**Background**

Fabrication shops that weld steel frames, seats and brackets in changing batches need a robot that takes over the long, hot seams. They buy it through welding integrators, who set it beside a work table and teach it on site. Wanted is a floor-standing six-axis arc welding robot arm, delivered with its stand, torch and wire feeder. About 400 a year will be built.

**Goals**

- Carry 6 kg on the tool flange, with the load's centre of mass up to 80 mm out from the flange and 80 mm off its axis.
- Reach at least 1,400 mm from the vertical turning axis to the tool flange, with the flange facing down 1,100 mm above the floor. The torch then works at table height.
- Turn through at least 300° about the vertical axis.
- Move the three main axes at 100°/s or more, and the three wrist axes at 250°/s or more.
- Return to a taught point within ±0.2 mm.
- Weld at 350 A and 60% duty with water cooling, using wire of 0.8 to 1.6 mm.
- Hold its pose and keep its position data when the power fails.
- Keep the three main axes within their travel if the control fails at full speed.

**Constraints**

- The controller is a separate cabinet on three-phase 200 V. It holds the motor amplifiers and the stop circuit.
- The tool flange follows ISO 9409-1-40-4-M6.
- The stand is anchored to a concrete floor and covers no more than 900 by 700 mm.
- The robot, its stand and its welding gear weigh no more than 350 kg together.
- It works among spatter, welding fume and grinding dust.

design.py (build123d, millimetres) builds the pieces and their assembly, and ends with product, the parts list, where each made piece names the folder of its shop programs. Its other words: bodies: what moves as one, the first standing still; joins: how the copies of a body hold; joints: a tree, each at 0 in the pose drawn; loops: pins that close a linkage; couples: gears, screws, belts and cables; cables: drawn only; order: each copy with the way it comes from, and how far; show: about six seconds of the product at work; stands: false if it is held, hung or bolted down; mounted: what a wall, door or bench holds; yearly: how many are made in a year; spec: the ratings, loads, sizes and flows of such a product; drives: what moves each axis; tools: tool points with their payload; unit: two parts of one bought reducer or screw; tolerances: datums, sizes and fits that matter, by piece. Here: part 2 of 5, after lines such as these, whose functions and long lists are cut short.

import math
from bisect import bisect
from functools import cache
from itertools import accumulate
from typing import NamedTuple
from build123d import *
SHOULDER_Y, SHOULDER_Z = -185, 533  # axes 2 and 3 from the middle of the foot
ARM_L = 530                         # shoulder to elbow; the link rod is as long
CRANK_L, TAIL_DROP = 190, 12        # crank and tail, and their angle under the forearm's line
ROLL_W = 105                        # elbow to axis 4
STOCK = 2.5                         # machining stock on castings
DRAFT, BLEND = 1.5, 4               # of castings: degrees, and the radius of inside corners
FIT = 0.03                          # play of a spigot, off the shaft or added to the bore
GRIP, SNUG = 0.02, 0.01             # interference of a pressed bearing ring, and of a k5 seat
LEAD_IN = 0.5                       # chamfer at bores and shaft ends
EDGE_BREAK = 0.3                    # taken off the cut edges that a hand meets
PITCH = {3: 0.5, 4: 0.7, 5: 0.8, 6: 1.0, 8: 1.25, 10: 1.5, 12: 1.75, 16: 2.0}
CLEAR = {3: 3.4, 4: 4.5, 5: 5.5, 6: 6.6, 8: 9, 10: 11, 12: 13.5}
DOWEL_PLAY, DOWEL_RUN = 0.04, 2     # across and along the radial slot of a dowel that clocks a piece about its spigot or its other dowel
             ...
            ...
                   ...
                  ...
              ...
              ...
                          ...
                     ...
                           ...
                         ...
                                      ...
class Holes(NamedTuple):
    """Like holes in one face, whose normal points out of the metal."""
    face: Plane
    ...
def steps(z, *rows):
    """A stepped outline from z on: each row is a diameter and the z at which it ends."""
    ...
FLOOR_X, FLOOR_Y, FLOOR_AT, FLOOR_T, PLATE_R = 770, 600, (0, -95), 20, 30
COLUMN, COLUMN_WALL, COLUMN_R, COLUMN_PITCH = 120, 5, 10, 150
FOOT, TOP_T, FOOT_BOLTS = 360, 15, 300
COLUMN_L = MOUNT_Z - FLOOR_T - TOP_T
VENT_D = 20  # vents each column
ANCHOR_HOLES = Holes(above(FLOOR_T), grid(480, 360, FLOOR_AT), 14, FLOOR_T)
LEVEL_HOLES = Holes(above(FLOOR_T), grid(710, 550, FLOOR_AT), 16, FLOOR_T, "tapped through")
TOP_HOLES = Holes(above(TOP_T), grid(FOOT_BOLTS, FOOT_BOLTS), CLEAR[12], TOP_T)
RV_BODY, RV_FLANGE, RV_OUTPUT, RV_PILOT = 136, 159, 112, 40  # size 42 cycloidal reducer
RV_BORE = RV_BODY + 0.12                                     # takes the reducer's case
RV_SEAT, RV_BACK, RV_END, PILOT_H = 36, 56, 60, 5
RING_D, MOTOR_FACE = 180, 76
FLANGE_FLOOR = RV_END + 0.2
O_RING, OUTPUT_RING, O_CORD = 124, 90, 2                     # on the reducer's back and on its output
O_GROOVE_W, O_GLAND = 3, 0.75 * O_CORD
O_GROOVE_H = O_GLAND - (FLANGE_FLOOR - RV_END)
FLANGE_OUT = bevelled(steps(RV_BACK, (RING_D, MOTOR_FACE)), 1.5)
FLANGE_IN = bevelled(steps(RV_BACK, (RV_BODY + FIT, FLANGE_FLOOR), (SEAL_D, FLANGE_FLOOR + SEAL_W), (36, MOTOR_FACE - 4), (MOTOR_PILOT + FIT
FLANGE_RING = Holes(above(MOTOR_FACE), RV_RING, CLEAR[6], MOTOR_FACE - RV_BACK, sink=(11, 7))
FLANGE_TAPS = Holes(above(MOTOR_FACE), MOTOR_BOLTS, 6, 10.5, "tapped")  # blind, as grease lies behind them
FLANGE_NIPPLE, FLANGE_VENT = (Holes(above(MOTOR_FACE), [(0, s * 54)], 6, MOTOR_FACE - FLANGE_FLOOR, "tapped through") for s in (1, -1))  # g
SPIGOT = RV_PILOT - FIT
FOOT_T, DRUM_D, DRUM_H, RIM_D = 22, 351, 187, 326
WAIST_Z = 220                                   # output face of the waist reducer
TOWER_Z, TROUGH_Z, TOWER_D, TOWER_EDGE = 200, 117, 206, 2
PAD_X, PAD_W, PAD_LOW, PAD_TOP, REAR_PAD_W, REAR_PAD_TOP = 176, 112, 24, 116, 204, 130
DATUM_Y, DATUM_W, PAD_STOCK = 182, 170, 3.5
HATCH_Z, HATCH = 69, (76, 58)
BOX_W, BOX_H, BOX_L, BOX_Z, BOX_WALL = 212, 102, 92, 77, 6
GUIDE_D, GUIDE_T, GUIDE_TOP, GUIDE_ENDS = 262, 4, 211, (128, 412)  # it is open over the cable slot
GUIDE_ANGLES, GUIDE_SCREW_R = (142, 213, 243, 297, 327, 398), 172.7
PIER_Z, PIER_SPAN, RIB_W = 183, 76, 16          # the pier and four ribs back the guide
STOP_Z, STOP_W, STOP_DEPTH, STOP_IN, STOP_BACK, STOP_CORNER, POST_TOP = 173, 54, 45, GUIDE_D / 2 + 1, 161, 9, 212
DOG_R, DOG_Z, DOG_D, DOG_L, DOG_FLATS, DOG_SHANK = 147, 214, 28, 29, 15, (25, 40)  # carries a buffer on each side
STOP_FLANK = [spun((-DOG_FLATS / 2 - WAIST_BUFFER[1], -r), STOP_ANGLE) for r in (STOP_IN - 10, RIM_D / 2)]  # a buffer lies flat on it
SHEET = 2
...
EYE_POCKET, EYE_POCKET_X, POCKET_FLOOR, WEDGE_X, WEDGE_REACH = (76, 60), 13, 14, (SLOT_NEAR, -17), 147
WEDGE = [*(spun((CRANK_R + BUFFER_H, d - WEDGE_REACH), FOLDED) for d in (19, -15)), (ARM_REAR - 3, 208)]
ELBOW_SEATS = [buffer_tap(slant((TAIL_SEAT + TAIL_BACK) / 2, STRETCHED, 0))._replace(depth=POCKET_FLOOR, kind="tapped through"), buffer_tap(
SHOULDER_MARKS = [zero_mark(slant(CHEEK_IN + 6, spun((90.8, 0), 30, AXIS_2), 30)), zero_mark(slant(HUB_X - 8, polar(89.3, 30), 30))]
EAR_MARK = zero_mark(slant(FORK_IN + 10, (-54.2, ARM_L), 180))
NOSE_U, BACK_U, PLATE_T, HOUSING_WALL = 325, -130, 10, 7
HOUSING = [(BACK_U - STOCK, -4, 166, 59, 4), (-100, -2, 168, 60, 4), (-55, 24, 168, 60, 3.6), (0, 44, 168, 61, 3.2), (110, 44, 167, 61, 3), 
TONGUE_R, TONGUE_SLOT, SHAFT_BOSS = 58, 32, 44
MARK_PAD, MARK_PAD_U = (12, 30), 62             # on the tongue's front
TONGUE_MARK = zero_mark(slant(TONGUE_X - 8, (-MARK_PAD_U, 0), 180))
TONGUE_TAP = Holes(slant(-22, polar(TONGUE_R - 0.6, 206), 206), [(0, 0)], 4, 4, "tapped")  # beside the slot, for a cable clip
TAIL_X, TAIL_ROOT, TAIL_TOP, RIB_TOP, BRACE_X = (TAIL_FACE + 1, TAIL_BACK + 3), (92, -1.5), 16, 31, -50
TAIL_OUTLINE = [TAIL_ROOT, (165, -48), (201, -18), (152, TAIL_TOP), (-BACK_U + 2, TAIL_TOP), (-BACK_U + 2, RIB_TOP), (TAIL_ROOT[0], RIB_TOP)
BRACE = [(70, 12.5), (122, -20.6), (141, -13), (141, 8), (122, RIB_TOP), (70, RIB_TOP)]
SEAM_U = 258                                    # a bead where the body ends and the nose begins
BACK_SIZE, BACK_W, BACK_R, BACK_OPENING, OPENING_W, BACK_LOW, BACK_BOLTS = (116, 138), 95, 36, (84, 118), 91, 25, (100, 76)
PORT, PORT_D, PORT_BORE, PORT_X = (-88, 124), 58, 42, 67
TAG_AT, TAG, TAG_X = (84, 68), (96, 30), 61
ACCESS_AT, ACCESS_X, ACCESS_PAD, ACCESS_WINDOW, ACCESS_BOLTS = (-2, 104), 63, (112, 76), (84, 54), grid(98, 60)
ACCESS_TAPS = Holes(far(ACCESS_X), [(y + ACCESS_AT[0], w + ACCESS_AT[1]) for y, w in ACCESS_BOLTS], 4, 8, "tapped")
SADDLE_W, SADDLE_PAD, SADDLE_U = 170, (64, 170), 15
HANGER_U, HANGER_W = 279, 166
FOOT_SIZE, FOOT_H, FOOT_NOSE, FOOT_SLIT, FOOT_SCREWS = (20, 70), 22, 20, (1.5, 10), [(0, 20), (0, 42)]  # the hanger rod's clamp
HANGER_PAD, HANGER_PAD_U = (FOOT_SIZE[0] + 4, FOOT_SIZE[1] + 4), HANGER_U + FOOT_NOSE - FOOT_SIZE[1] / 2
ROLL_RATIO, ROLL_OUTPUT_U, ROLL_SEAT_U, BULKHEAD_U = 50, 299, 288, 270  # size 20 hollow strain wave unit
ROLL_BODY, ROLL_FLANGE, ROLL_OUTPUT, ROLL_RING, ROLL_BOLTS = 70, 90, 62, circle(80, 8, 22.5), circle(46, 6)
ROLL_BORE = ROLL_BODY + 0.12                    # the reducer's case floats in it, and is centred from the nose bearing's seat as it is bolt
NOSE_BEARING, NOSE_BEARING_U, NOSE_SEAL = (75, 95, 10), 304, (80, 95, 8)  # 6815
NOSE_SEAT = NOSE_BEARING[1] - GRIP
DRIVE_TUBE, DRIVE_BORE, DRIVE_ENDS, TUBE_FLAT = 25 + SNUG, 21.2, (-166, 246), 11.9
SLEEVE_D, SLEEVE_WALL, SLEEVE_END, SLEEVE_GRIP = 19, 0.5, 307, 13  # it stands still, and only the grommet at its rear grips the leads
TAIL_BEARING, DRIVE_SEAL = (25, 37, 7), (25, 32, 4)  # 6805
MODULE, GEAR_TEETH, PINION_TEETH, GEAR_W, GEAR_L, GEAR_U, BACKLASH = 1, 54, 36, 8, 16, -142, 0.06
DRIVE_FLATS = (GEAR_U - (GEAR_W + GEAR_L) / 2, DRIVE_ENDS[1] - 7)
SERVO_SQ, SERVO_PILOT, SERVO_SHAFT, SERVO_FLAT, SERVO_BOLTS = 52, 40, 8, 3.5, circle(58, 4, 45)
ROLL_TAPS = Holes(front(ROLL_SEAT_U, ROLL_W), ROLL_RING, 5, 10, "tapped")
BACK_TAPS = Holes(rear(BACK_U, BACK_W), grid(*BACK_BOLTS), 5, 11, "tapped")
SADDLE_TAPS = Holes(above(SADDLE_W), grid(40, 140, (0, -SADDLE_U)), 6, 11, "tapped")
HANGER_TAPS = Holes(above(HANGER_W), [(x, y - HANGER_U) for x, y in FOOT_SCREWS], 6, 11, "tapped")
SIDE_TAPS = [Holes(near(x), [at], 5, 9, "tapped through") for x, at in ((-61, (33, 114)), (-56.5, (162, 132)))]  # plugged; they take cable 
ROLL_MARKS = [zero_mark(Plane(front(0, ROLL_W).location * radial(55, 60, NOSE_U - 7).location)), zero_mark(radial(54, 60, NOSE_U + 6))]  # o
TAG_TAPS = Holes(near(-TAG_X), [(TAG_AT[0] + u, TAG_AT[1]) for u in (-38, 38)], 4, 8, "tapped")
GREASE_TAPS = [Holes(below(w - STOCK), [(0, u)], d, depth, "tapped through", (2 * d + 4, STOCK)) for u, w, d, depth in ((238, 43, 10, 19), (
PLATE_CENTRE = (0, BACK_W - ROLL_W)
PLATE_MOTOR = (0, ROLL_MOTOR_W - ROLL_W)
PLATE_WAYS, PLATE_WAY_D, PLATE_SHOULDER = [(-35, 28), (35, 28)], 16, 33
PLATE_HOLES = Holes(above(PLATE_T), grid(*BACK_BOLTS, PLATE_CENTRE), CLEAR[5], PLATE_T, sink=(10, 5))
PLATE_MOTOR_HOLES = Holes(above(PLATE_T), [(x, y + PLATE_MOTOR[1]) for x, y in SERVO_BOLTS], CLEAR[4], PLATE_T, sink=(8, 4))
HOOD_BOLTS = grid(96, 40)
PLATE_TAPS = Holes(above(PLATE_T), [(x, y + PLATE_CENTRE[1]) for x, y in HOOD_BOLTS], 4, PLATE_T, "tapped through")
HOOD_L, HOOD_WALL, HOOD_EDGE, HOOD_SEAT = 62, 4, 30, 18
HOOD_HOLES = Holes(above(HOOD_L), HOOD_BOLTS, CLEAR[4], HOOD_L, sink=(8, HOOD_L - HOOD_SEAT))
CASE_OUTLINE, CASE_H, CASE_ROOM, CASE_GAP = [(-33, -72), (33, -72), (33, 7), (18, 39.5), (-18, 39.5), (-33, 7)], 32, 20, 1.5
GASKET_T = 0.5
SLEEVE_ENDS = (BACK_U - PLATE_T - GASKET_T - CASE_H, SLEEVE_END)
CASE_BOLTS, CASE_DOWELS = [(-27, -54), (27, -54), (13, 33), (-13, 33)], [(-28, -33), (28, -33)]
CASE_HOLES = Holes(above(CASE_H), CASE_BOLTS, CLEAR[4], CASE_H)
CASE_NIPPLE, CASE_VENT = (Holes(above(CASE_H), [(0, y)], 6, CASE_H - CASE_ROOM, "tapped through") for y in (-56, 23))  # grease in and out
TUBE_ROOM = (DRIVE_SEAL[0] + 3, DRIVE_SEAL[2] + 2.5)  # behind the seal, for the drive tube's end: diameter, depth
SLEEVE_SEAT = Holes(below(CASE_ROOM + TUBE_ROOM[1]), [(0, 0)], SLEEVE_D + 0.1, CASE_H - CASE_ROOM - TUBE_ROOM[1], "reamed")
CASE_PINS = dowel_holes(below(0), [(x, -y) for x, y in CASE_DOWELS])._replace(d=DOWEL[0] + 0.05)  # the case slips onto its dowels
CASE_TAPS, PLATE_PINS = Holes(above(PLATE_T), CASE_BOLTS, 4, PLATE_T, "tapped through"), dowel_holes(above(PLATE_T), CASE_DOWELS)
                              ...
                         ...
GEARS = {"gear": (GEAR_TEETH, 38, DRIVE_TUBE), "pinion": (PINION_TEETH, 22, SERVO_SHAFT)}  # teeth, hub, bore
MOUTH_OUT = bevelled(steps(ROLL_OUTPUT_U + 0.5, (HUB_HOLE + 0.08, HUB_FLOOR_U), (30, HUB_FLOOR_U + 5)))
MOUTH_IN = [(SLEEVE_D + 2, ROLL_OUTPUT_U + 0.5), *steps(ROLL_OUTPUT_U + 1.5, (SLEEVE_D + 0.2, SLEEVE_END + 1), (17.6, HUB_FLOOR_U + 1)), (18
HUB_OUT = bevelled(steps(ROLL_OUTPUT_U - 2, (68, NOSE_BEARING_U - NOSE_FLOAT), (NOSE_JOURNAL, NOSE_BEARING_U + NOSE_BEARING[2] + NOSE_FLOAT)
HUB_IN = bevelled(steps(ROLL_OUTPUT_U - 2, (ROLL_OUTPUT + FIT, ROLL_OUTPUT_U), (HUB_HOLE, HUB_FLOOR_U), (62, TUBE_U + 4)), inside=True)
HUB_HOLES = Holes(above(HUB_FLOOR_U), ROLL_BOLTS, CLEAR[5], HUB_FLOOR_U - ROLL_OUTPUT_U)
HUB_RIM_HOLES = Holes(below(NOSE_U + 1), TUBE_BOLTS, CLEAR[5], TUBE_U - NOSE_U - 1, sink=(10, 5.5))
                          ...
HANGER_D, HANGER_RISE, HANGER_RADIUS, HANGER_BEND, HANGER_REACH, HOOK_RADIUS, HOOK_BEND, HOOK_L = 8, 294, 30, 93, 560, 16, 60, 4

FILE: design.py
HANGER_KNEE = tuple(Vector(HANGER_RADIUS, HANGER_RISE) + Vector(polar(HANGER_RADIUS, 180 - HANGER_BEND)))[:2]
HANGER_TIP = spun((HANGER_REACH, 0), 90 - HANGER_BEND, HANGER_KNEE)
FOOT_BORE, FOOT_MOUNT = Holes(above(FOOT_H), [(0, 0)], HANGER_D, FOOT_H, "reamed"), Holes(above(FOOT_H), FOOT_SCREWS, CLEAR[6], FOOT_H, sink=(11, 6.5))
FOOT_CLAMP = Holes(far(FOOT_SIZE[0] / 2), [(-11, FOOT_H / 4), (-11, 3 * FOOT_H / 4)], CLEAR[5], FOOT_SIZE[0] / 2 - 1)
FOOT_TAPS = Holes(far(-FOOT_SLIT[0] / 2), FOOT_CLAMP.at, 5, (FOOT_SIZE[0] - FOOT_SLIT[0]) / 2, "tapped through")
HANGER_SPRING_AT, HANGER_SPRING_L, HANGER_SPRING_LEAN = 494, 96, 26
HANGER_EYE, HANGER_EYE_Z = 17, -27 - HANGER_SPRING_L


# ================================================================ sketches and features that many pieces share
def turned(outside, inside=(), on=Plane.XY):
    """The half section of a round piece about the normal of a plane; a bore that stops short is blind."""
    first, last = outside[0][1], outside[-1][1]
    inside = list(inside) or [(0, first), (0, last)]
    back = [*([(0, last), (0, inside[-1][1])] if inside[-1][1] < last else []), *inside[::-1], *([(0, inside[0][1]), (0, first)] if inside[0][1] > first else [])]
    with BuildSketch(Plane(on.origin, on.x_dir, -on.y_dir)) as section:
        Polygon(*[(d / 2, z) for d, z in (*outside, *back)], align=None)
    return section.sketch


def lathe(outside, inside=(), on=Plane.XY, mode=Mode.ADD):
    revolve(turned(outside, inside, on), Axis(on.origin, on.z_dir), mode=mode)


def disc(on, d, at=(0, 0)):
    with BuildSketch(on) as sketch:
        with Locations(at):
            Circle(d / 2)
    return sketch.sketch


def oblong(on, size, r=0, at=(0, 0)):
    with BuildSketch(on) as sketch:
        with Locations(at):
            RectangleRounded(*size, r) if r else Rectangle(*size)
    return sketch.sketch


def outline(on, points, r=0):
    with BuildSketch(on) as sketch:
        Polygon(*points, align=None)
        if r:
            fillet(sketch.vertices(), r)
    return sketch.sketch


def lever(on, a, ra, b, rb):
    """Two circles and their outer tangents."""
    way, lean = math.degrees(math.atan2(b[1] - a[1], b[0] - a[0])), math.degrees(math.acos((ra - rb) / math.dist(a, b)))
    spot = lambda c, r, angle: Vector(c) + Vector(polar(r, way + angle))
    with BuildSketch(on) as sketch:
        with BuildLine():
            ThreePointArc(spot(a, ra, lean), spot(a, ra, 180), spot(a, ra, -lean))
            Line(spot(a, ra, -lean), spot(b, rb, -lean))
            ThreePointArc(spot(b, rb, -lean), spot(b, rb, 0), spot(b, rb, lean))
            Line(spot(b, rb, lean), spot(a, ra, lean))
        make_face()
    return sketch.sketch


def sector(on, inner, outer, start, end):
    """A part of a ring, between two diameters and two angles."""
    with BuildSketch(on) as sketch:
        with BuildLine():
            arcs = [CenterArc((0, 0), d / 2, start, end - start) for d in (inner, outer)]
            for t in (0, 1):
                Line(arcs[0] @ t, arcs[1] @ t)
        make_face()
    return sketch.sketch


def pad(sketch, on, length, taper=0, mode=Mode.ADD):
    """Extrudes a sketch along the normal of its plane."""
    face = sketch.face()
    extrude(face if face.normal_at().dot(on.z_dir) * length > 0 else -face, abs(length), taper=taper, mode=mode)


def boss(on, d, length, at=(0, 0), taper=DRAFT, mode=Mode.ADD):
    """A round boss that narrows along the plane's normal."""
    lathe([(d, 0), (d - 2 * length * math.tan(math.radians(taper)), length)], on=Plane(on.from_local_coords(at), on.x_dir, on.z_dir), mode=mode)


def block(on, size, length, r=0, at=(0, 0), taper=0, mode=Mode.ADD):
    pad(oblong(on, size, r, at), on, length, taper, mode)


def bore(on, d, depth, at=(0, 0), lead=0, over=STOCK + 1):
    """A bore or spot face, depth deep under the plane, cleared from over above it."""
    mouth = [(d, -lead), (d + 2 * lead, 0), (d + 2 * lead, over)] if lead else [(d, over)]
    lathe([(d, -depth), *mouth], on=Plane(on.from_local_coords(at), on.x_dir, on.z_dir), mode=Mode.SUBTRACT)


def o_ring_groove(d, z, depth):
    """In a face at z that looks down, for an O-ring of bore d."""
    lathe(steps(z, (d + O_CORD + O_GROOVE_W, z + depth)), steps(z, (d + O_CORD - O_GROOVE_W, z + depth)), mode=Mode.SUBTRACT)


def inside_corners(part):
    """The sharp edges at which the metal is hollow."""
    def hollow(edge):
        normals = [face.normal_at(edge @ 0.5) for face in part.faces() if any(edge.is_same(other) for other in face.edges())]
        return len(normals) == 2 and normals[0].dot(normals[1]) < 0.95 and part.solid().is_inside(edge @ 0.5 + (normals[0] - normals[1]).normalized() * 0.2)
    return part.edges().filter_by(lambda e: e.length > 0.5 and hollow(e))


def drill(*groups, bought=False):
    """Cuts groups of holes. A blind thread has three pitches of core hole under it."""
    tools = []
    for h in groups:
        shape = [(h.d, -h.depth - (h.kind != "tapped" and not bought) * 1.5)]
        if h.kind == "tapped" and not bought:
            shape = [(h.d - PITCH[h.d], -h.depth - 3 * PITCH[h.d]), (h.d - PITCH[h.d], -h.depth), *shape]
        if h.sink:
            d, deep = h.sink
            shape += [(h.d, -deep), (d, -deep)] if deep else [(h.d, (h.d - d) / 2), (d, 0)]
        shape.append((shape[-1][0], 0 if bought else 1))
        tool = Solid.revolve(turned(shape).face(), 360, Axis.Z)
        tools += [place * tool for place in h.places()]
    if tools:
        add(tools, mode=Mode.SUBTRACT)


def slot_outline(slot):
    """A dowel's slot lies along the radius of its face."""
    x, y = slot.at[0]
    with BuildSketch(slot.face) as sketch:
        with Locations((x, y)):
            SlotCenterToCenter(DOWEL_RUN, slot.d, math.degrees(math.atan2(y, x)))
    return sketch.sketch


def mill_slot(slot):
    pad(slot_outline(slot), slot.face, -slot.depth, mode=Mode.SUBTRACT)


def section(x, y0, y1, z0, z1, n, slope):
    """The outline across X at x, widest at z = 0. n: 2 an ellipse, 4 nearly square. Both halves lean in by slope, the draft."""
    y, half, edges = (y0 + y1) / 2, (y1 - y0) / 2, []
    for high in (z1, z0):
        lean = slope * abs(high) * min(n - 2, 1)
        turns = [k * math.pi / 400 for k in range(401)]
        rise = [abs(math.sin(t)) ** (2 / n) if 0 < k < 400 else 0 for k, t in enumerate(turns)]
        fine = [Vector(x, y + (half - lean * r) * math.copysign(abs(math.cos(t)) ** (2 / n), math.cos(t)), high * r) for t, r in zip(turns, rise)]
        run = [0, *accumulate((b - a).length for a, b in zip(fine, fine[1:]))]
        spots = [(bisect(run, s := run[-1] * k / 12) - 1, s) for k in range(1, 12)]
        points = [fine[0], *(fine[i] + (fine[i + 1] - fine[i]) * ((s - run[i]) / (run[i + 1] - run[i])) for i, s in spots), fine[-1]]
        ways = [Vector(0, -lean, way * high).normalized() * (run[-1] / 12) for way in (1, -1)]
        edges.append(Edge.make_spline(points, ways, parameters=list(range(13)), scale=False))
    return Wire(edges)


def flowing(rows, at, count=20):
    """A smooth solid along X through rows (x, y0, y1, z0, z1, n), lofted at even steps on curves that never overshoot them."""
    gaps = [b[0] - a[0] for a, b in zip(rows, rows[1:])]
    rates = [[(v - u) / h for u, v in zip(a, b)] for a, b, h in zip(rows, rows[1:], gaps)]
    slopes = [rates[0], *([2 * p * q / (p + q) if p * q > 0 else 0 for p, q in zip(a, b)] for a, b in zip(rates, rates[1:])), rates[-1]]
    wires = []
    for i in range(count):
        s, k = i * sum(gaps) / (count - 1), 0
        while k < len(gaps) - 1 and s > gaps[k]:
            s, k = s - gaps[k], k + 1
        t, h = s / gaps[k], gaps[k]
        row = [(1 + 2 * t) * (1 - t) ** 2 * a + t * (1 - t) ** 2 * h * p + t * t * (3 - 2 * t) * b + t * t * (t - 1) * h * q for a, b, p, q in zip(rows[k], rows[k + 1], slopes[k], slopes[k + 1])]
        wires.append(at * section(*row, math.tan(math.radians(2))))
    return Solid.make_loft(wires)


def spur_teeth(teeth):
    """The outline of an involute wheel of 20 degrees, with a tooth on +X."""
    pitch = MODULE * teeth / 2
    base, root, tip = pitch * math.cos(math.radians(20)), pitch - 1.25 * MODULE, pitch + MODULE
    involute = lambda r: math.tan(a := math.acos(min(base / r, 1))) - a
    half = lambda r: math.degrees((math.pi * MODULE / 2 - BACKLASH) / (2 * pitch) + involute(pitch) - involute(r))
    edges = []
    for k in range(teeth):
        a, b = 360 * k / teeth, 360 * (k + 1) / teeth
        rising, falling = [polar(r, a - half(r)) for r in (root, pitch, tip)], [polar(r, a + half(r)) for r in (tip, pitch, root)]
        edges += [Edge.make_three_point_arc(*rising), Edge.make_line(rising[-1], falling[0]), Edge.make_three_point_arc(*falling), Edge.make_line(falling[-1], polar(root, b - half(root)))]
    return Face(Wire(edges))


def bolted_cover(size, r, bolts, d, thickness=SHEET):
    with BuildSketch() as sketch:
        RectangleRounded(*size, r)
        with Locations(*bolts):
            Circle(d / 2, mode=Mode.SUBTRACT)
    with BuildPart() as cover:
        extrude(sketch.sketch, thickness)
    return cover.part


def edges_broken(blank):
    """A flat plate, chamfered round both its faces."""
    with BuildPart() as plate:
        add(blank)
        chamfer([edge for face in plate.faces().filter_by(Axis.Z) for edge in face.outer_wire().edges()], EDGE_BREAK)
    return plate.part


# ================================================================ pedestal
def make_floor_plate():
    with BuildPart() as plate:
        block(above(0), (FLOOR_X, FLOOR_Y), FLOOR_T, PLATE_R, FLOOR_AT)
        chamfer(plate.edges().group_by(Axis.Z)[-1], EDGE_BREAK)
        drill(ANCHOR_HOLES, LEVEL_HOLES)
    return plate.part


def make_column():
    with BuildPart() as column:
        block(above(0), (COLUMN, COLUMN), COLUMN_L, COLUMN_R)
        block(above(0), (COLUMN - 2 * COLUMN_WALL,) * 2, COLUMN_L, COLUMN_R - COLUMN_WALL, mode=Mode.SUBTRACT)
    return column.part


def top_plate_blank():
    return bolted_cover((FOOT, FOOT), PLATE_R, grid(COLUMN_PITCH, COLUMN_PITCH), VENT_D, TOP_T)


def make_top_plate():
    with BuildPart() as plate:
        add(edges_broken(top_plate_blank()))
        drill(TOP_HOLES)
    return plate.part


# ================================================================ base
@cache
def base_outside():
    """The base as cast, before its core is taken out."""
    with BuildPart() as base:
        block(above(-STOCK), (FOOT + 1, FOOT + 1), FOOT_T + STOCK, PLATE_R, taper=DRAFT)
        block(above(-STOCK), (DATUM_W, 40), FOOT_T + STOCK - 3, 4, (0, 20 - DATUM_Y - STOCK), DRAFT)
        boss(above(FOOT_T), DRUM_D, DRUM_H + STOCK - FOOT_T, taper=1.05)
        fillet(base.edges().filter_by(GeomType.CIRCLE).filter_by(lambda e: abs(e.radius - DRUM_D / 2) < 0.1), BLEND)
        block(above(FOOT_T - 1), (PAD_X + PAD_STOCK, PAD_W + 4), PAD_TOP - FOOT_T + 1, 4, (-(PAD_X + PAD_STOCK) / 2, 0), 1.05)
        block(above(FOOT_T - 1), (REAR_PAD_W + 4, PAD_X + PAD_STOCK), REAR_PAD_TOP - FOOT_T + 1, 4, (0, (PAD_X + PAD_STOCK) / 2), 1.05)
        # trough for the cable loop, round the reducer's tower, with the pier and the ribs
        floor, tower, top = TROUGH_Z + STOCK, TOWER_D + 2 * STOCK, below(PIER_Z + STOCK)
        lathe([(RIM_D - 20, floor), (RIM_D - 9, floor + 6), (RIM_D - 2 * STOCK, DRUM_H + STOCK)], mode=Mode.SUBTRACT)
        lathe([(tower + 9, floor), (tower + 3, floor + 3), (tower, TOWER_Z + STOCK)])
        pad(sector(top, GUIDE_D - 2 * STOCK, RIM_D + 4, 90 - PIER_SPAN / 2, 90 + PIER_SPAN / 2), top, PIER_Z + STOCK - TROUGH_Z, -1.05)
        for a in GUIDE_ANGLES:
            if abs(a - 270) > PIER_SPAN / 2:
                rib = Plane(top.origin, (*polar(1, a), 0), top.z_dir)
                block(rib, ((RIM_D - GUIDE_D) / 2 + 2 * STOCK, RIB_W), PIER_Z + STOCK - TROUGH_Z, 2, ((RIM_D + GUIDE_D) / 4, 0), -1.05)
    return base.part


@cache
def base_room():
    """Room for the waist motor, the hatches and the cable way."""
    roof, seat = TROUGH_Z - TROUGH_FLOOR, WAIST_Z - RV_SEAT - STOCK
    with BuildPart() as room:
        lathe([(RIM_D - 2, -STOCK), (RIM_D - 4, roof - 8), (RIM_D - 20, roof), (198, roof), (188, roof + 5), (186, seat - 6), (176, seat), (RV_BODY - 2 * STOCK, seat), (RV_BODY - 2 * STOCK, TOWER_Z + STOCK)])
        block(far(-PAD_X - 8), HATCH, 60, 12, (0, HATCH_Z))
        block(rear(-120, BOX_Z - 2), (BOX_WINDOW[0], 50), PAD_X - 112, 12)
        block(above(roof - 5), CABLE_SLOT, TROUGH_FLOOR + STOCK + 5, CABLE_SLOT_R, (0, CABLE_SLOT_Y))
    return room.part


def stop_pocket():
    """Its open side lies in the leads' lane."""
    return oblong(above(PIER_Z), (STOP_W, 2 * (STOP_BACK - GUIDE_D / 2) - 16), STOP_CORNER - 0.5, (0, -GUIDE_D / 2 - 8))


def make_base():
    with BuildPart() as base:
        add(base_outside())
        add(base_room(), mode=Mode.SUBTRACT)
        block(below(0), (400, 400), 5, mode=Mode.SUBTRACT)
        bore(below(WAIST_Z - RV_SEAT), 168, 0)
        bore(below(WAIST_Z - RV_SEAT), RV_BORE, 30, lead=LEAD_IN)
        bore(above(TOWER_Z), TOWER_D + 10, 0)
        lathe([(400, DRUM_H), (400, DRUM_H + 5)], [(300, DRUM_H), (300, DRUM_H + 5)], mode=Mode.SUBTRACT)
        lathe(steps(TROUGH_Z, (GUIDE_D, PIER_Z), (RIM_D, TOWER_Z)), [(TOWER_D, TROUGH_Z), (TOWER_D, TOWER_Z - TOWER_EDGE), (TOWER_D - 2 * TOWER_EDGE, TOWER_Z)], mode=Mode.SUBTRACT)
        pad(stop_pocket(), above(0), -STOP_DEPTH, mode=Mode.SUBTRACT)
        for face in (side(-1, PAD_X), rear(-PAD_X)):
            block(face, (240, 140), 8, at=(0, PAD_LOW + 70), mode=Mode.SUBTRACT)
        block(front(DATUM_Y), (200, 60), 5, mode=Mode.SUBTRACT)
        drill(FOOT_HOLES, WAIST_TAPS, WAIST_KEEPERS, HATCH_TAPS, BOX_TAPS, EARTH_TAP, STOP_HOLES, *GUIDE_HOLES, *DRUM_PORTS, WAIST_MARKS[0])
    return base.part


def make_base_cover():
    return bolted_cover((PAD_W - 4, 88), 4, HATCH_TAPS.at, CLEAR[5])


@cache
def connector_box_outside():
    """z runs rearward from the drum."""
    with BuildPart() as box:
        block(below(BOX_L + STOCK), (BOX_W, BOX_H), BOX_L + 2 * STOCK, 16, taper=1.05)
    return box.part


@cache
def connector_box_room():
    with BuildPart() as room:
        with BuildSketch(above(BOX_FLOOR - 1)):
            RectangleRounded(BOX_W - 2 * BOX_WALL - 3, BOX_H - 2 * BOX_WALL - 3, 8)
            with Locations(*grid(BOX_W - 14, BOX_H - 14)):
                Circle(13, mode=Mode.SUBTRACT)
        extrude(amount=BOX_L + STOCK - BOX_FLOOR + 1)
        block(above(-STOCK), BOX_WINDOW, BOX_FLOOR + STOCK, 12)
        for at in BOX_HOLES.at:
            boss(above(BOX_FLOOR - 1), 18, 1 + STOCK, at, mode=Mode.SUBTRACT)
    return room.part


def make_connector_box():
    with BuildPart() as box:
        add(connector_box_outside())
        add(connector_box_room(), mode=Mode.SUBTRACT)
        for face in (below(0), above(BOX_L)):
            block(face, (300, 300), 5, mode=Mode.SUBTRACT)
        for at in BOX_HOLES.at:
            bore(BOX_HOLES.face, 20, 0, at)
        bore(below(0), EARTH_WAY, BOX_FLOOR, EARTH_TAP.at[0])
        drill(BOX_HOLES, BOX_LID_TAPS)
    return box.part


def make_connector_plate():
    with BuildPart() as plate:
        add(bolted_cover((BOX_W, BOX_H), 16, BOX_LID_TAPS.at, CLEAR[5], LID_T))
        drill(*LID_HOLES, *LID_TAPS, LID_POSTS, LID_EARTH)
    return plate.part


def make_battery_board():
    return bolted_cover(BOARD, 2, grid(*BOARD_BOLTS), 3.2, BOARD_T)


def make_waist_stop():
    """A block that fills the pier's pocket, and the post on it that the dog's buffers meet."""
    with BuildPart() as stop:
        with BuildSketch(above(PIER_Z)):
            with Locations((0, -STOP_IN)):
                RectangleRounded(STOP_W - 2 * FIT, 2 * (STOP_BACK - STOP_IN), STOP_CORNER)
            Circle(STOP_IN, mode=Mode.SUBTRACT)
        extrude(amount=STOP_DEPTH, dir=(0, 0, -1))
        with BuildSketch(above(PIER_Z)):
            Polygon(*STOP_FLANK, *((-x, y) for x, y in STOP_FLANK[::-1]), align=None)
            Circle(STOP_BACK - 0.5, mode=Mode.INTERSECT)
            Circle(STOP_IN, mode=Mode.SUBTRACT)
        extrude(amount=POST_TOP - PIER_Z, dir=(0, 0, 1))
        drill(STOP_TAPS)
    return stop.part


def make_waist_dog():
    with BuildPart() as dog:
        lathe(DOG_OUT)
        for s in (-1, 1):
            block(side(s, DOG_FLATS / 2), (DOG_D + 2, DOG_L), DOG_D / 2, at=(0, -DOG_L / 2), mode=Mode.SUBTRACT)
        drill(DOG_TAP)
    return dog.part


def make_cable_guide():
    with BuildPart() as guide:
        pad(sector(above(TROUGH_Z), GUIDE_D - 2 * GUIDE_T, GUIDE_D, *GUIDE_ENDS), above(0), GUIDE_TOP - TROUGH_Z)
        drill(*GUIDE_TAPS)
    return guide.part


# ================================================================ turret
def cheek_section(s, row, inner, outer):
    z, front_y, edge_x, crest, end_y, rear_y = row
    corners = [Vector(s * x, y, z) for x, y in ((outer, end_y), (outer, rear_y - 1), (inner, rear_y), (inner, front_y), (edge_x, front_y + 1))]
    return Wire([*map(Edge.make_line, corners, corners[1:]), Edge.make_three_point_arc(corners[-1], (s * crest[0], crest[1], z), corners[0])])


def stop_lug():
    with BuildPart() as lug:
        pad(outline(far(FINGER_X[1]), STOP_LUG), far(0), CHEEK_IN - FINGER_X[1])
        boss(far(FINGER_X[1]), 2 * LUG_CLEAR, CHEEK_IN - FINGER_X[1], AXIS_2, 0, Mode.SUBTRACT)
        x, y = FINGER_X[1], LUG_TOP[0][0]
        pad(outline(above(FINGER[2][1] + 16), [(x, y), (x, y - LUG_BEVEL), (x + LUG_BEVEL, y)]), above(0), 80, mode=Mode.SUBTRACT)
        pad(outline(far(FINGER_X[0]), FINGER), far(0), FINGER_X[1] - FINGER_X[0])
        pad(outline(far(CHEEK_IN), STOP_LUG), far(0), 26, DRAFT)
    return lug.part

@cache
def turret_outside():
    with BuildPart() as turret:
        with BuildSketch(Plane.XZ) as deck:
            Polygon((0, SKIRT_Z - STOCK), (SKIRT_D / 2, SKIRT_Z - STOCK), (SKIRT_D / 2, DECK_Z - 1), (0, CROWN_Z), align=None)
            fillet(deck.vertices().group_by(Axis.X)[-1].sort_by(Axis.Y)[-1], SKIRT_R)
        revolve(axis=Axis.Z)
        for s in (-1, 1):
            add(Solid.make_loft([cheek_section(s, row, CHEEK_IN, CHEEK_OUT) for row in CHEEK], True))
            boss(side(s, CHEEK_IN, SHOULDER_Y, SHOULDER_Z), RING_D + 2, RING_X + STOCK - CHEEK_IN)
            block(side(s, CHEEK_IN, 0, DOOR_Z), (DOOR[0] + 5, DOOR[1] + 5), DOOR_X + STOCK - CHEEK_IN, 8, taper=DRAFT)
            boss(side(s, CHEEK_IN + 20, OUTLET_Y, OUTLET_Z), OUTLET_D + 2, RING_X + STOCK - CHEEK_IN - 20)
            block(side(s, CHEEK_IN, LIFT_Y - 4, LIFT_TOP - 35), (LIFT_BOSS + 8, 70.6), CHEEK_OUT - CHEEK_IN - 0.5, 2, taper=1.05)
        add(stop_lug())
        block(rear(-SUPPLY_Y, DECK_Z), (SUPPLY_SIZE[0] + 4, 2 * (SUPPLY_RIB[1] - DECK_Z)), -SUPPLY_RIB[0], 4)
        with BuildSketch(front(-WEB_Y)) as web:
            Polygon((-CHEEK_IN, DECK_Z - 5), (CHEEK_IN, DECK_Z - 5), (CHEEK_IN, WEB_TOP), (WINDOW_X[1], WEB_TOP), (WINDOW_X[1], WEB_SILL), (WINDOW_X[0], WEB_SILL), (WINDOW_X[0], WEB_STEP), (-CHEEK_IN, WEB_STEP), align=None)
            fillet(web.vertices().filter_by(lambda v: abs(v.Y - WEB_SILL) < 1), 10)
        extrude(amount=WEB_T, dir=(0, 1, 0))
    return turret.part


@cache
def turret_under_room():
    """The skirt's inside, round the hub and the dog's boss."""
    inner = SKIRT_D - 2 * SKIRT_WALL
    with BuildPart() as room:
        lathe([(inner, SKIRT_Z - STOCK), (inner, DOG_Z + 2), (inner - 7, DECK_Z - 26), (inner - 29, DECK_Z - 14)])
        lathe([(RV_PILOT + 2 * STOCK, WAIST_Z - PILOT_H - STOCK), (RV_PILOT + 2 * STOCK, WAIST_Z - STOCK), (118, WAIST_Z - STOCK), (124, DECK_Z - 26), (150, DECK_Z - 16), (150, DECK_Z)], mode=Mode.SUBTRACT)
        block(below(DECK_Z), DOG_BOSS, DECK_Z - DOG_Z - 1, 20, (0, -DOG_BOSS_Y), mode=Mode.SUBTRACT)
        boss(below(DOG_Z + 1), DOG_SPOT - 2, 1 + STOCK, DOG_SEAT.at[0], mode=Mode.SUBTRACT)
        boss(above(WAIST_Z), DECK_HOLE_D, 46, DECK_HOLE, 0)
    return room.part


@cache
def turret_cheek_room(s):
    with BuildPart() as room:
        add(Solid.make_loft([cheek_section(s, row, CHEEK_IN, POCKET_X) for row in CHEEK_POCKET], True))
        block(front(-WEB_Y), (400, 400), -WEB_T, at=(0, 300), mode=Mode.SUBTRACT)
        block(side(s, CHEEK_IN, WEB_Y + 100, DUCT_Z + 100), (200, 200), DUCT_WALL, mode=Mode.SUBTRACT)
        block(side(s, CHEEK_IN + 5, 0, DOOR_Z), DOOR_WINDOW, DOOR_X + STOCK - CHEEK_IN - 5, 10)
        block(side(s, POCKET_X - 5, 0, DOOR_Z), DOOR_ROOM, DOOR_X - DOOR_FLANGE - POCKET_X + 5, 6)
        lathe(steps(CHEEK_IN, (RV_BODY - 2 * STOCK, OUTPUT_X + RV_SEAT + STOCK), (RV_FLANGE + 1 - 2 * STOCK, RING_X + STOCK)), on=side(s, 0, SHOULDER_Y, SHOULDER_Z))
    return room.part


def make_turret():
    with BuildPart() as turret:
        add(turret_outside())
        add([turret_under_room(), turret_cheek_room(-1), turret_cheek_room(1)], mode=Mode.SUBTRACT)
        bore(below(SKIRT_Z), 360, 0)
        bore(below(WAIST_Z - PILOT_H), 60, 0)
        bore(DOG_SEAT.face, DOG_SPOT, 0, DOG_SEAT.at[0])
        lathe([(122, WAIST_Z - 10), (122, WAIST_Z)], [(SPIGOT - 1, WAIST_Z - 10), (SPIGOT - 1, WAIST_Z - PILOT_H), (SPIGOT, WAIST_Z - PILOT_H + LEAD_IN), (SPIGOT, WAIST_Z)], mode=Mode.SUBTRACT)
        for s in (-1, 1):
            ring = side(s, RING_X, SHOULDER_Y, SHOULDER_Z)
            bore(ring, RING_D + 6, 0)
            bore(ring, RV_FLANGE + 1, RING_X - OUTPUT_X - RV_SEAT)
            bore(side(s, OUTPUT_X + RV_SEAT, SHOULDER_Y, SHOULDER_Z), RV_BORE, 20, lead=LEAD_IN)
            block(side(s, DOOR_X, 0, DOOR_Z), (DOOR[0] + 10, DOOR[1] + 6), 5, mode=Mode.SUBTRACT)
            bore(side(s, RING_X, OUTLET_Y, OUTLET_Z), OUTLET_D + 6, 0)
        mill_slot(TURRET_SLOT)
        drill(TURRET_TAPS, VENT_WAY, *CHEEK_TAPS, *CHEEK_KEEPERS, *DOOR_TAPS, *OUTLET_HOLES, *OUTLET_TAPS)
        drill(DOG_SEAT, DECK_VENT, WEB_TAPS, CLIP_TAP, LEAD_CLIP_TAP, LIFT_TAPS, SUPPLY_TAPS, *SHOULDER_SEATS, WAIST_MARKS[1], SHOULDER_MARKS[0])
    return turret.part


def make_supply_plate():
    with BuildPart() as plate:
        block(above(0), SUPPLY_SIZE, SUPPLY_T, 8, (0, -SUPPLY_DROP))
        drill(Holes(above(SUPPLY_T), SUPPLY_BOLTS, CLEAR[6], SUPPLY_T), HOSE_HOLES, CURRENT_HOLE, socket_hole(FEEDER_SHELL, FEEDER_SOCKET_AT, SUPPLY_T), FEEDER_SOCKET_TAPS)
    return plate.part


def make_turret_cover():
    return bolted_cover(DOOR, 6, DOOR_TAPS[0].at, CLEAR[5])


def make_outlet_plate():
    with BuildPart() as plate:
        boss(above(0), OUTLET_D, SHEET, taper=0)
        drill(Holes(above(SHEET), OUTLET_TAPS[0].at, CLEAR[5], SHEET), Holes(above(SHEET), [(0, 0)], GROMMET_D, SHEET))
    return plate.part


def make_motor_flange():
    with BuildPart() as flange:
        lathe(FLANGE_OUT, FLANGE_IN)
        o_ring_groove(O_RING, FLANGE_FLOOR, O_GROOVE_H)
        drill(FLANGE_RING, FLANGE_TAPS, FLANGE_NIPPLE, FLANGE_VENT)
    return flange.part


# ================================================================ lower arm, crank and rod
def arm_body(wall=0):
    """The arm's tapered box, or the room in it."""
    r, top = ARM_TOP_R - wall, (ARM_REAR - ARM_TOP_R, ARM_L)
    lean = math.degrees(math.atan2(ARM_FRONT - ARM_TOP_R + top[0], ARM_L))
    tangent = Vector(top) + Vector(polar(r, 180 - lean))
    with BuildPart() as body:
        with BuildSketch(far(0)):
            with BuildLine():
                Polyline(tangent, (wall - ARM_FRONT, 0), (ARM_REAR - wall, 0), (ARM_REAR - wall, ARM_L))
                TangentArc((ARM_REAR - wall, ARM_L), tangent, tangent=(0, 1))
            make_face()
        extrude(amount=ARM_ROOT_X + 2, dir=(1, 0, 0), taper=1.05)
        flank = Plane((ARM_ROOT_X - wall, 0, 0), z_dir=(ARM_L, 0, ARM_ROOT_X - ARM_TOP_X))
        split(bisect_by=flank, keep=Keep.BOTTOM)
        fillet(body.faces().sort_by(Axis.X)[-1].edges().filter_by(lambda e: e.center().Z > 1), max(ARM_EDGE - wall, BLEND / 2))
        mirror(about=Plane.YZ)
    return body.part


@cache
def lower_arm_outside():
    with BuildPart() as arm:
        add(arm_body())
        lathe([(RING_D - 2, -HUB_X - STOCK), (RING_D + 1, 0), (RING_D - 2, HUB_X + STOCK)], on=far(0))
        for s in (-1, 1):
            boss(side(s, FORK_IN, 0, ARM_L), CAP_D - 1, FORK_OUT + STOCK - FORK_IN)
        fillet(inside_corners(arm.part), BLEND)
        pad(outline(far(WEDGE_X[0]), WEDGE), far(0), WEDGE_X[1] - WEDGE_X[0])
    return arm.part


def fork_gap():
    """Between the ears; the floor rises to the front sill."""
    sill, floor = ARM_L - FORK_FRONT, ARM_L - FORK_REAR
    with BuildSketch(near(FORK_IN)) as profile:
        Polygon((70, sill), (FORK_RAMP_U[0], sill), (FORK_RAMP_U[1], floor), (-70, floor), (-70, ARM_L + 70), (70, ARM_L + 70), align=None)
        fillet(profile.vertices().filter_by(lambda v: abs(v.X) < 60), FORK_RAMP_R)
    with BuildPart() as gap:
        pad(profile.sketch, near(0), 2 * FORK_IN)
        fillet(gap.faces().filter_by(Axis.X).edges().filter_by(lambda e: e.center().Z < sill + 1), BLEND)
    return gap.part


@cache
def lower_arm_room():
    with BuildPart() as room:
        add(arm_body(ARM_WALL))
        # solid ears at the elbow, on their floor, and round the hub
        for face, width, middle in zip((front(-150), near(150)), UNDER_FLOOR, (0, UNDER_U)):
            pad(outline(face, [(-110, -20), (110, -20), (middle + width / 2, UNDER_Z), (middle - width / 2, UNDER_Z)], UNDER_R), face, 300, mode=Mode.INTERSECT)
        for x0, x1 in ((-HUB_X, SLOT_NEAR), (SLOT_FAR, HUB_X)):
            boss(far(x0), RING_D + 2, x1 - x0, taper=0, mode=Mode.SUBTRACT)
        add(fork_gap())
        boss(above(UNDER_Z), FORK_WINDOW + FORK_FLOOR, FORK_FLOOR, (0, -FORK_WINDOW_U), 0)
        with Locations((0, -FORK_WINDOW_U, UNDER_Z + FORK_FLOOR / 2)):
            Torus((FORK_WINDOW + FORK_FLOOR) / 2, FORK_FLOOR / 2, mode=Mode.SUBTRACT)
        boss(far(-FORK_OUT - STOCK), ELBOW_BEARING[1] - 2 * STOCK, 2 * (FORK_OUT + STOCK), (0, ARM_L), 0)
        # the crank's slot: seen from the front, and from behind
        with BuildSketch(front(0)) as slot:
            Polygon((SLOT_NEAR, -100), (SLOT_WIDE, -100), (SLOT_WIDE, -62), (SLOT_FAR, -62), (-10, 18), (SLOT_NEAR, 18), align=None)
            fillet(slot.vertices().group_by(Axis.Y)[-1], 13)
        extrude(amount=100, dir=(0, -1, 0))
        with BuildSketch(front(0)) as slot:
            Polygon((SLOT_NEAR, -100), (SLOT_WIDE, -100), (SLOT_WIDE, 78), (SLOT_FAR, 78), (SLOT_FAR, 95), (WEDGE_X[1], 120), (WEDGE_X[1], 137), (SLOT_NEAR, 137), align=None)
            fillet(slot.vertices().group_by(Axis.Y)[-1] + slot.vertices().group_by(Axis.X)[-1].sort_by(Axis.Y)[-1:], 8)
        extrude(amount=100, dir=(0, 1, 0))
        lathe(steps(-HUB_X - STOCK, (HUB_BORE - 2 * STOCK, -OUTPUT_X - 1 - STOCK), (CRANK_BEARING[1] - 2 * STOCK, SLOT_NEAR), (158, HUB_WALL_X)), on=far(0))
        pad(outline(far(0), [(0, 0), polar(100, NOTCH_ANGLE), (0, -100)]), far(0), SLOT_WIDE)
        boss(far(HUB_WALL_X), 124, SLOT_WIDE + 2 - HUB_WALL_X, taper=0, mode=Mode.SUBTRACT)
        # the notch's face that meets a buffer, and the pocket for the eyes of tail and rod
        pad(outline(far(SLOT_FAR), [polar(NOTCH_R, NOTCH_ANGLE), polar(100, NOTCH_ANGLE), polar(100, NOTCH_ANGLE - 36), polar(80, NOTCH_ANGLE - 36)]), far(0), SLOT_WIDE + 2 - SLOT_FAR, mode=Mode.SUBTRACT)
        floor = slant(EYE_POCKET_X, STRETCHED, 0)
        block(floor.offset(-POCKET_FLOOR), [v + 2 * ARM_WALL for v in EYE_POCKET], 40, 10 + ARM_WALL, mode=Mode.SUBTRACT)
        block(floor, EYE_POCKET, ARM_REAR + 2 - STRETCHED[0], 10)
        lathe(steps(OUTPUT_X + STOCK, (HUB_BORE - 2 * STOCK, HUB_X + STOCK)), on=far(0))
    return room.part


def make_lower_arm():
    with BuildPart() as arm:
        add(lower_arm_outside())
        add(lower_arm_room(), mode=Mode.SUBTRACT)
        for s in (-1, 1):
            bore(side(s, HUB_X), RING_D + 6, 0)
            bore(side(s, FORK_OUT, 0, ARM_L), CAP_D + 6, 0)
            bore(side(s, FORK_OUT, 0, ARM_L), ELBOW_BEARING[1], FORK_OUT, lead=LEAD_IN)
        bore(near(-HUB_X), HUB_BORE, HUB_X - OUTPUT_X - 1)
        bore(near(-OUTPUT_X - 1), ARM_SEAT, 17, lead=LEAD_IN)
        bore(far(HUB_X), HUB_BORE, HUB_X - OUTPUT_X)
        bore(far(OUTPUT_X), PILOT_HOLE, OUTPUT_X - HUB_WALL_X + 1, lead=LEAD_IN)
        mill_slot(ARM_SLOT)
        drill(ARM_TAPS, *FORK_TAPS, *ELBOW_SEATS, SHOULDER_MARKS[1], EAR_MARK)
    return arm.part


def make_arm_pilot():
    with BuildPart() as pilot:
        lathe(PILOT_OUT)
    return pilot.part


@cache
def crank_outside():
    """The plate parts at its face toward the rod."""
    face = below(CRANK_TOP + STOCK)
    with BuildPart() as crank:
        pad(lever(face, (0, 0), CRANK_R, (CRANK_L, 0), EYE_D / 2), face, CRANK_T + STOCK, DRAFT)
        boss(face, CRANK_BEARING[0] + 2 * STOCK + 2, CRANK_TOP + 2 * STOCK)
        boss(face, RV_PILOT + 2 * STOCK + 2, CRANK_TOP + PILOT_H + 2 * STOCK)
        boss(face, EYE_D - 6, LUG_T + 2 * STOCK, (CRANK_L, 0))
        fillet(inside_corners(crank.part), BLEND / 2)
    return crank.part


def make_crank():
    with BuildPart() as crank:
        add(crank_outside())
        block(above(CRANK_TOP), (500, 200), 5, mode=Mode.SUBTRACT)
        bore(below(-PILOT_H), 60, 0)
        hub = [(SPIGOT - 1, -10), (SPIGOT - 1, -PILOT_H), (SPIGOT, LEAD_IN - PILOT_H), (SPIGOT, 0), (CRANK_SEAT - 1, 0), (CRANK_SEAT, LEAD_IN), (CRANK_SEAT, CRANK_HUB)]
        lathe(steps(-10, (116, CRANK_HUB)), hub, mode=Mode.SUBTRACT)
        bore(CRANK_PIN.face, EYE_D, 0, CRANK_PIN.at[0])
        mill_slot(CRANK_SLOT)
        drill(CRANK_TAPS, CRANK_PIN)
    return crank.part


@cache
def link_rod_outside():
    """x runs from the crank's pin to the tail's; the rod parts at z = 0."""
    with BuildPart() as rod:
        with BuildSketch(far(0)) as half:
            corners = [(ROD_DEPTH / 2, 0), (ROD_DEPTH / 2 - 1, ROD_WEB / 2), (ROD_RIB / 2 + 1, ROD_WEB / 2), (ROD_RIB / 2, ROD_RIB_T / 2)]
            Polygon(*corners, *((-y, z) for y, z in corners[::-1]), align=None)
            fillet(half.vertices().filter_by(lambda v: v.Y > 1), BLEND / 2)
        extrude(amount=ARM_L, dir=(1, 0, 0))
        for x in (0, ARM_L):
            boss(above(0), EYE_D, EYE_T / 2 + STOCK, (x, 0))
        mirror(about=Plane.XY)
    return rod.part


def make_link_rod():
    with BuildPart() as rod:
        add(link_rod_outside())
        for x in (0, ARM_L):
            bore(above(EYE_T / 2), EYE_D + 4, 0, (x, 0))
            bore(below(-EYE_T / 2), EYE_D + 4, 0, (x, 0))
            bore(above(EYE_T / 2), ROD_BEARING[1] - GRIP, ROD_BEARING[2], (x, 0), LEAD_IN)
            bore(above(0), ROD_SHOULDER, EYE_T, (x, 0))
    return rod.part


def thread_relief(grip):
    end = grip + PIN_RELIEF[1]
    lathe(steps(grip, (PIN_D, end)), steps(grip, (PIN_RELIEF[0], end)), mode=Mode.SUBTRACT)


def make_rod_pin():
    with BuildPart() as pin:
        lathe(PIN_OUT)
        thread_relief(PIN_GRIP)
        for s in (-1, 1):
            block(side(s, PIN_FLATS / 2), (30, PIN_HEAD), 5, at=(0, -PIN_HEAD / 2), mode=Mode.SUBTRACT)
    return pin.part


def make_tail_pin():
    with BuildPart() as pin:
        lathe(TAIL_PIN_OUT)
        thread_relief(TAIL_GRIP)
        drill(TAIL_HEAD_HOLES)
    return pin.part


def make_tail_bush():
    with BuildPart() as bush:
        lathe(TAIL_BUSH_OUT, TAIL_BUSH_IN)
    return bush.part


def make_rod_spacer():
    with BuildPart() as ring:
        lathe(RING_OUT, RING_IN)
    return ring.part


def make_elbow_shaft():
    with BuildPart() as shaft:
        lathe(SHAFT_OUT)
    return shaft.part


def make_elbow_spacer():
    with BuildPart() as ring:
        lathe(SPACER_OUT, SPACER_IN)
    return ring.part


def make_elbow_cap():
    with BuildPart() as cap:
        lathe(CAP_OUT, CAP_IN)
        drill(CAP_HOLES)
    return cap.part


# ================================================================ elbow housing and axis 4
ACROSS = Plane((0, 0, 0), (0, -1, 0), (-1, 0, 0))  # lofts whose X is u and that part at x = 0
FLAT = Plane((0, 0, 0), (0, -1, 0), (0, 0, 1))     # lofts whose X is u and that part at w = 0


@cache
def elbow_housing_outside():
    with BuildPart() as housing:
        add(flowing([(u, low, high, -half, half, n) for u, low, high, half, n in HOUSING], ACROSS))
        for s in (-1, 1):
            face = side(s, 0)
            flip = lambda u, w: (-s * u, w)
            # room for the lower arm's ear
            boss(side(s, TONGUE_X - 1), 2 * TONGUE_R + 2, 40, taper=-DRAFT, mode=Mode.SUBTRACT)
            with BuildSketch(face) as tongue:
                with BuildLine():
                    ThreePointArc(flip(-TONGUE_R, 0), (0, -TONGUE_R), flip(TONGUE_R, 0))
                    blend = TangentArc(flip(TONGUE_R, 0), flip(TONGUE_R + 52, 52), tangent=(0, 1))
                    Polyline(blend @ 1, flip(TONGUE_R + 52, 75), flip(-TONGUE_R, 75), flip(-TONGUE_R, 0))
                make_face()
            extrude(amount=TONGUE_X - 1.5, dir=face.z_dir, taper=DRAFT)
            boss(face, SHAFT_BOSS, TONGUE_X + STOCK)
            block(face, (SADDLE_PAD[1], 30), SADDLE_PAD[0] / 2, 4, flip(SADDLE_U, SADDLE_W + STOCK + 1 - 15), DRAFT)
            block(face, (HANGER_PAD[1], 30), HANGER_PAD[0] / 2, 4, flip(HANGER_PAD_U, HANGER_W + STOCK - 15), DRAFT)
        for h in GREASE_TAPS:
            boss(h.face, 2 * h.d, -14, h.at[0], 0)
        boss(near(-30), PORT_D + 2, PORT_X + STOCK - 30, PORT)
        block(near(-30), (TAG[0] + 4, TAG[1] + 4), TAG_X + STOCK - 30, 4, TAG_AT, DRAFT)
        block(far(36), [v + 3 for v in ACCESS_PAD], ACCESS_X + STOCK - 36, 8, ACCESS_AT, DRAFT)
        lathe([(110, SEAM_U - 2), (113.6, SEAM_U - 1), (113.6, SEAM_U + 1), (110, SEAM_U + 2)], on=front(0, ROLL_W))
        block(far(TONGUE_X - 2 - MARK_PAD[0]), (12, MARK_PAD[1]), MARK_PAD[0], 1.5, (6 - MARK_PAD_U, 0), DRAFT)
        with BuildSketch(far(TAIL_X[0])) as tail:
            Polygon(*TAIL_OUTLINE, align=None)
            fillet(tail.vertices().filter_by(lambda v: abs(v.Y - TAIL_TOP) < 0.1), 9)
        pad(tail.sketch, far(0), TAIL_X[1] - TAIL_X[0], 1.05)
        boss(far(TAIL_X[0] - 0.5), EYE_D, TAIL_X[1] - TAIL_X[0] + 1, TAIL, 1.05)
        for x in (BRACE_X, TAIL_X[0] + 1):
            pad(outline(far(0), BRACE, 4), far(0), x, 1.05)
    return housing.part


@cache
def elbow_housing_room():
    rows = [(u, low + HOUSING_WALL * (1 + 0.3 * (u < 0)), high - HOUSING_WALL, HOUSING_WALL - half, half - HOUSING_WALL, n) for u, low, high, half, n in HOUSING]
    with BuildPart() as room:
        add(flowing([(BACK_U + 16, *rows[0][1:]), *rows[1:-2], (BULKHEAD_U, *rows[-2][1:])], ACROSS))
        for s in (-1, 1):
            boss(side(s, TONGUE_X - 8), 2 * TONGUE_R + 16, 50, taper=0, mode=Mode.SUBTRACT)
        block(above(SADDLE_W - 18), (SADDLE_PAD[0] - 4, SADDLE_PAD[1] - 4), 30, 4, (0, -SADDLE_U), mode=Mode.SUBTRACT)
        block(near(14 - TAG_X), TAG, 30, 4, TAG_AT, mode=Mode.SUBTRACT)
        block(far(ACCESS_X - 13), ACCESS_PAD, 20, 8, ACCESS_AT, mode=Mode.SUBTRACT)
        block(far(ACCESS_X + STOCK), ACCESS_WINDOW, -25, 12, ACCESS_AT)
        block(above(HANGER_W - 18), HANGER_PAD, 30, 4, (0, -HANGER_PAD_U), mode=Mode.SUBTRACT)
        block(below(RIB_TOP), (TAIL_X[1] - TAIL_X[0], -BACK_U - TONGUE_R), 50, at=(sum(TAIL_X) / 2, (BACK_U - TONGUE_R) / 2), mode=Mode.SUBTRACT)
        block(rear(BACK_U + 30, OPENING_W), BACK_OPENING, 30 + STOCK, 24)
        pad(lever(near(TONGUE_X - 8), (0, 0), TONGUE_R - 8, (0, 62), TONGUE_R - 4), near(0), 2 * TONGUE_X - 16)
        # the harness comes in under the elbow shaft
        with BuildSketch(front(20)) as arch:
            with Locations((0, -34)):
                SlotOverall(100, TONGUE_SLOT, rotation=90)
        extrude(amount=60, dir=(0, -1, 0))
        block(below(-24), (TONGUE_SLOT, 130), 50)
        boss(far(-TONGUE_X), SHAFT_BOSS, 2 * TONGUE_X, taper=0, mode=Mode.SUBTRACT)
        boss(near(-40), PORT_BORE - 2 * STOCK, PORT_X + STOCK - 40, PORT, 0)
        lathe(steps(BULKHEAD_U - 5, (ROLL_BODY - 2 * STOCK, ROLL_SEAT_U + STOCK), (ROLL_FLANGE + 1 - 2 * STOCK, NOSE_U + STOCK)), on=front(0, ROLL_W))
    return room.part

def make_elbow_housing():
    with BuildPart() as housing:
        add(elbow_housing_outside())
        add(elbow_housing_room(), mode=Mode.SUBTRACT)
        bore(front(NOSE_U, ROLL_W), 120, 0)
        bore(front(NOSE_U, ROLL_W), NOSE_SEAT, NOSE_U - NOSE_BEARING_U, lead=LEAD_IN)
        bore(front(NOSE_U, ROLL_W), ROLL_FLANGE + 1, NOSE_U - ROLL_SEAT_U)
        bore(front(ROLL_SEAT_U, ROLL_W), ROLL_BORE, 20, lead=LEAD_IN)
        block(rear(BACK_U), (160, 200), 5, at=(0, BACK_LOW + 100), mode=Mode.SUBTRACT)
        for s in (-1, 1):
            bore(side(s, TONGUE_X), SHAFT_BOSS + 4, 0)
        bore(near(-TONGUE_X), TONGUE_BORE, 2 * TONGUE_X + 1, lead=LEAD_IN)
        bore(near(TAIL_SEAT), EYE_D + 4, 0, (-TAIL[0], TAIL[1]), over=6)
        bore(near(TAIL_SEAT), BUSH_D, TAIL_T, (-TAIL[0], TAIL[1]), LEAD_IN)
        bore(far(TAIL_BACK), EYE_D + 4, 0, TAIL, over=6)
        block(far(ACCESS_X), [v + 10 for v in ACCESS_PAD], 5, at=ACCESS_AT, mode=Mode.SUBTRACT)
        bore(near(-PORT_X), PORT_D + 6, 0, PORT)
        bore(near(-PORT_X), PORT_BORE, 29, PORT)
        block(near(-TAG_X), (TAG[0] + 8, TAG[1] + 8), 5, at=TAG_AT, mode=Mode.SUBTRACT)
        block(above(SADDLE_W), (SADDLE_PAD[0] + 10, SADDLE_PAD[1] + 10), 6, at=(0, -SADDLE_U), mode=Mode.SUBTRACT)
        block(above(HANGER_W), (HANGER_PAD[0] + 10, HANGER_PAD[1] + 10), 6, at=(0, -HANGER_PAD_U), mode=Mode.SUBTRACT)
        drill(ROLL_TAPS, BACK_TAPS, SADDLE_TAPS, HANGER_TAPS, TAG_TAPS, ACCESS_TAPS, *GREASE_TAPS, *SIDE_TAPS, TONGUE_TAP, TONGUE_MARK, ROLL_MARKS[0])
    return housing.part


def make_tag_plate():
    return bolted_cover(TAG, 3, [(u - TAG_AT[0], 0) for u, _ in TAG_TAPS.at], CLEAR[4])


def make_housing_cover():
    return bolted_cover(ACCESS_PAD, 8, ACCESS_BOLTS, CLEAR[4])


def make_motor_plate():
    with BuildPart() as plate:
        block(above(0), BACK_SIZE, PLATE_T, BACK_R, PLATE_CENTRE)
        bore(below(0), TAIL_BEARING[1] - GRIP, TAIL_BEARING[2], lead=LEAD_IN)
        bore(below(0), PLATE_SHOULDER, PLATE_T + 1)
        bore(below(0), SERVO_PILOT + FIT, PLATE_T + 1, (0, -PLATE_MOTOR[1]), LEAD_IN)
        drill(Holes(above(PLATE_T), PLATE_WAYS, PLATE_WAY_D, PLATE_T), PLATE_HOLES, PLATE_MOTOR_HOLES, PLATE_TAPS, CASE_TAPS, PLATE_PINS)
    return plate.part


def gear_rooms():
    """The place and the diameter of the room for each spur gear, seen from the motor plate."""
    return [((0, y), MODULE * (teeth + 2) + 2 * CASE_GAP) for y, teeth in ((0, GEAR_TEETH), (-PLATE_MOTOR[1], PINION_TEETH))]


def make_gear_case():
    with BuildPart() as case:
        pad(outline(above(0), CASE_OUTLINE, 10), above(0), CASE_H)
        for at, d in gear_rooms():
            bore(below(0), d, CASE_ROOM, at)
        bore(below(CASE_ROOM), DRIVE_SEAL[1], DRIVE_SEAL[2], lead=0.3, over=1)
        bore(below(CASE_ROOM), *TUBE_ROOM, over=1)
        drill(CASE_HOLES, CASE_NIPPLE, CASE_VENT, SLEEVE_SEAT, CASE_PINS)
    return case.part


def make_case_gasket():
    with BuildPart() as gasket:
        pad(outline(above(0), CASE_OUTLINE, 10), above(0), GASKET_T)
        for at, d in gear_rooms():
            bore(below(0), d, GASKET_T, at)
        drill(Holes(above(GASKET_T), CASE_BOLTS + CASE_DOWELS, CLEAR[4], GASKET_T))
    return gasket.part


def dished(sketch, height, edge, bolts=(), column=0, wall=0):
    """The outside of a cast cover that opens toward -z, with stock on its rim; or the room in it, round a column for each screw."""
    with BuildPart() as cover:
        pad(sketch, above(0), height - wall + STOCK, 2)
        fillet(cover.faces().sort_by(Axis.Z)[-1].edges(), edge - wall)
        for at in bolts:
            boss(above(-STOCK), column, height + STOCK, at, -DRAFT, Mode.SUBTRACT)
    return cover.part


@cache
def rear_cover_outside():
    return dished(oblong(above(-STOCK), BACK_SIZE, BACK_R), HOOD_L, HOOD_EDGE)


@cache
def rear_cover_room():
    return dished(oblong(above(-STOCK), [v - 2 * HOOD_WALL for v in BACK_SIZE], BACK_R - HOOD_WALL), HOOD_L, HOOD_EDGE, HOOD_BOLTS, 17, HOOD_WALL)


def make_rear_cover():
    with BuildPart() as cover:
        add(rear_cover_outside())
        add(rear_cover_room(), mode=Mode.SUBTRACT)
        block(below(0), (300, 300), 5, mode=Mode.SUBTRACT)
        drill(HOOD_HOLES)
    return cover.part


def spur_gear(teeth, hub, hole):
    with BuildPart() as gear:
        lathe(gear_outline(teeth, hub), slip_bore(hole, GEAR_L))
        extrude(spur_teeth(teeth), GEAR_L, dir=(0, 0, 1), mode=Mode.INTERSECT)
        drill(gear_tap(hub, hole))
    return gear.part


def make_roll_gear():
    return spur_gear(*GEARS["gear"])


def make_roll_pinion():
    return spur_gear(*GEARS["pinion"])


def make_drive_tube():
    with BuildPart() as tube:
        lathe(steps(DRIVE_ENDS[0], (DRIVE_TUBE, DRIVE_ENDS[1])), steps(DRIVE_ENDS[0], (DRIVE_BORE, DRIVE_ENDS[1])))
        for z in DRIVE_FLATS:
            block(far(TUBE_FLAT), (20, 8), 3, at=(0, z), mode=Mode.SUBTRACT)
    return tube.part


def make_cable_sleeve():
    with BuildPart() as sleeve:
        lathe(steps(SLEEVE_ENDS[0], (SLEEVE_D, SLEEVE_ENDS[1])), steps(SLEEVE_ENDS[0], (SLEEVE_D - 2 * SLEEVE_WALL, SLEEVE_ENDS[1])))
    return sleeve.part


def make_sleeve_bush():
    with BuildPart() as bush:
        lathe(MOUTH_OUT, MOUTH_IN)
    return bush.part


def make_roll_hub():
    with BuildPart() as hub:
        lathe(HUB_OUT, HUB_IN)
        drill(HUB_HOLES, HUB_RIM_HOLES, ROLL_MARKS[1])
    return hub.part
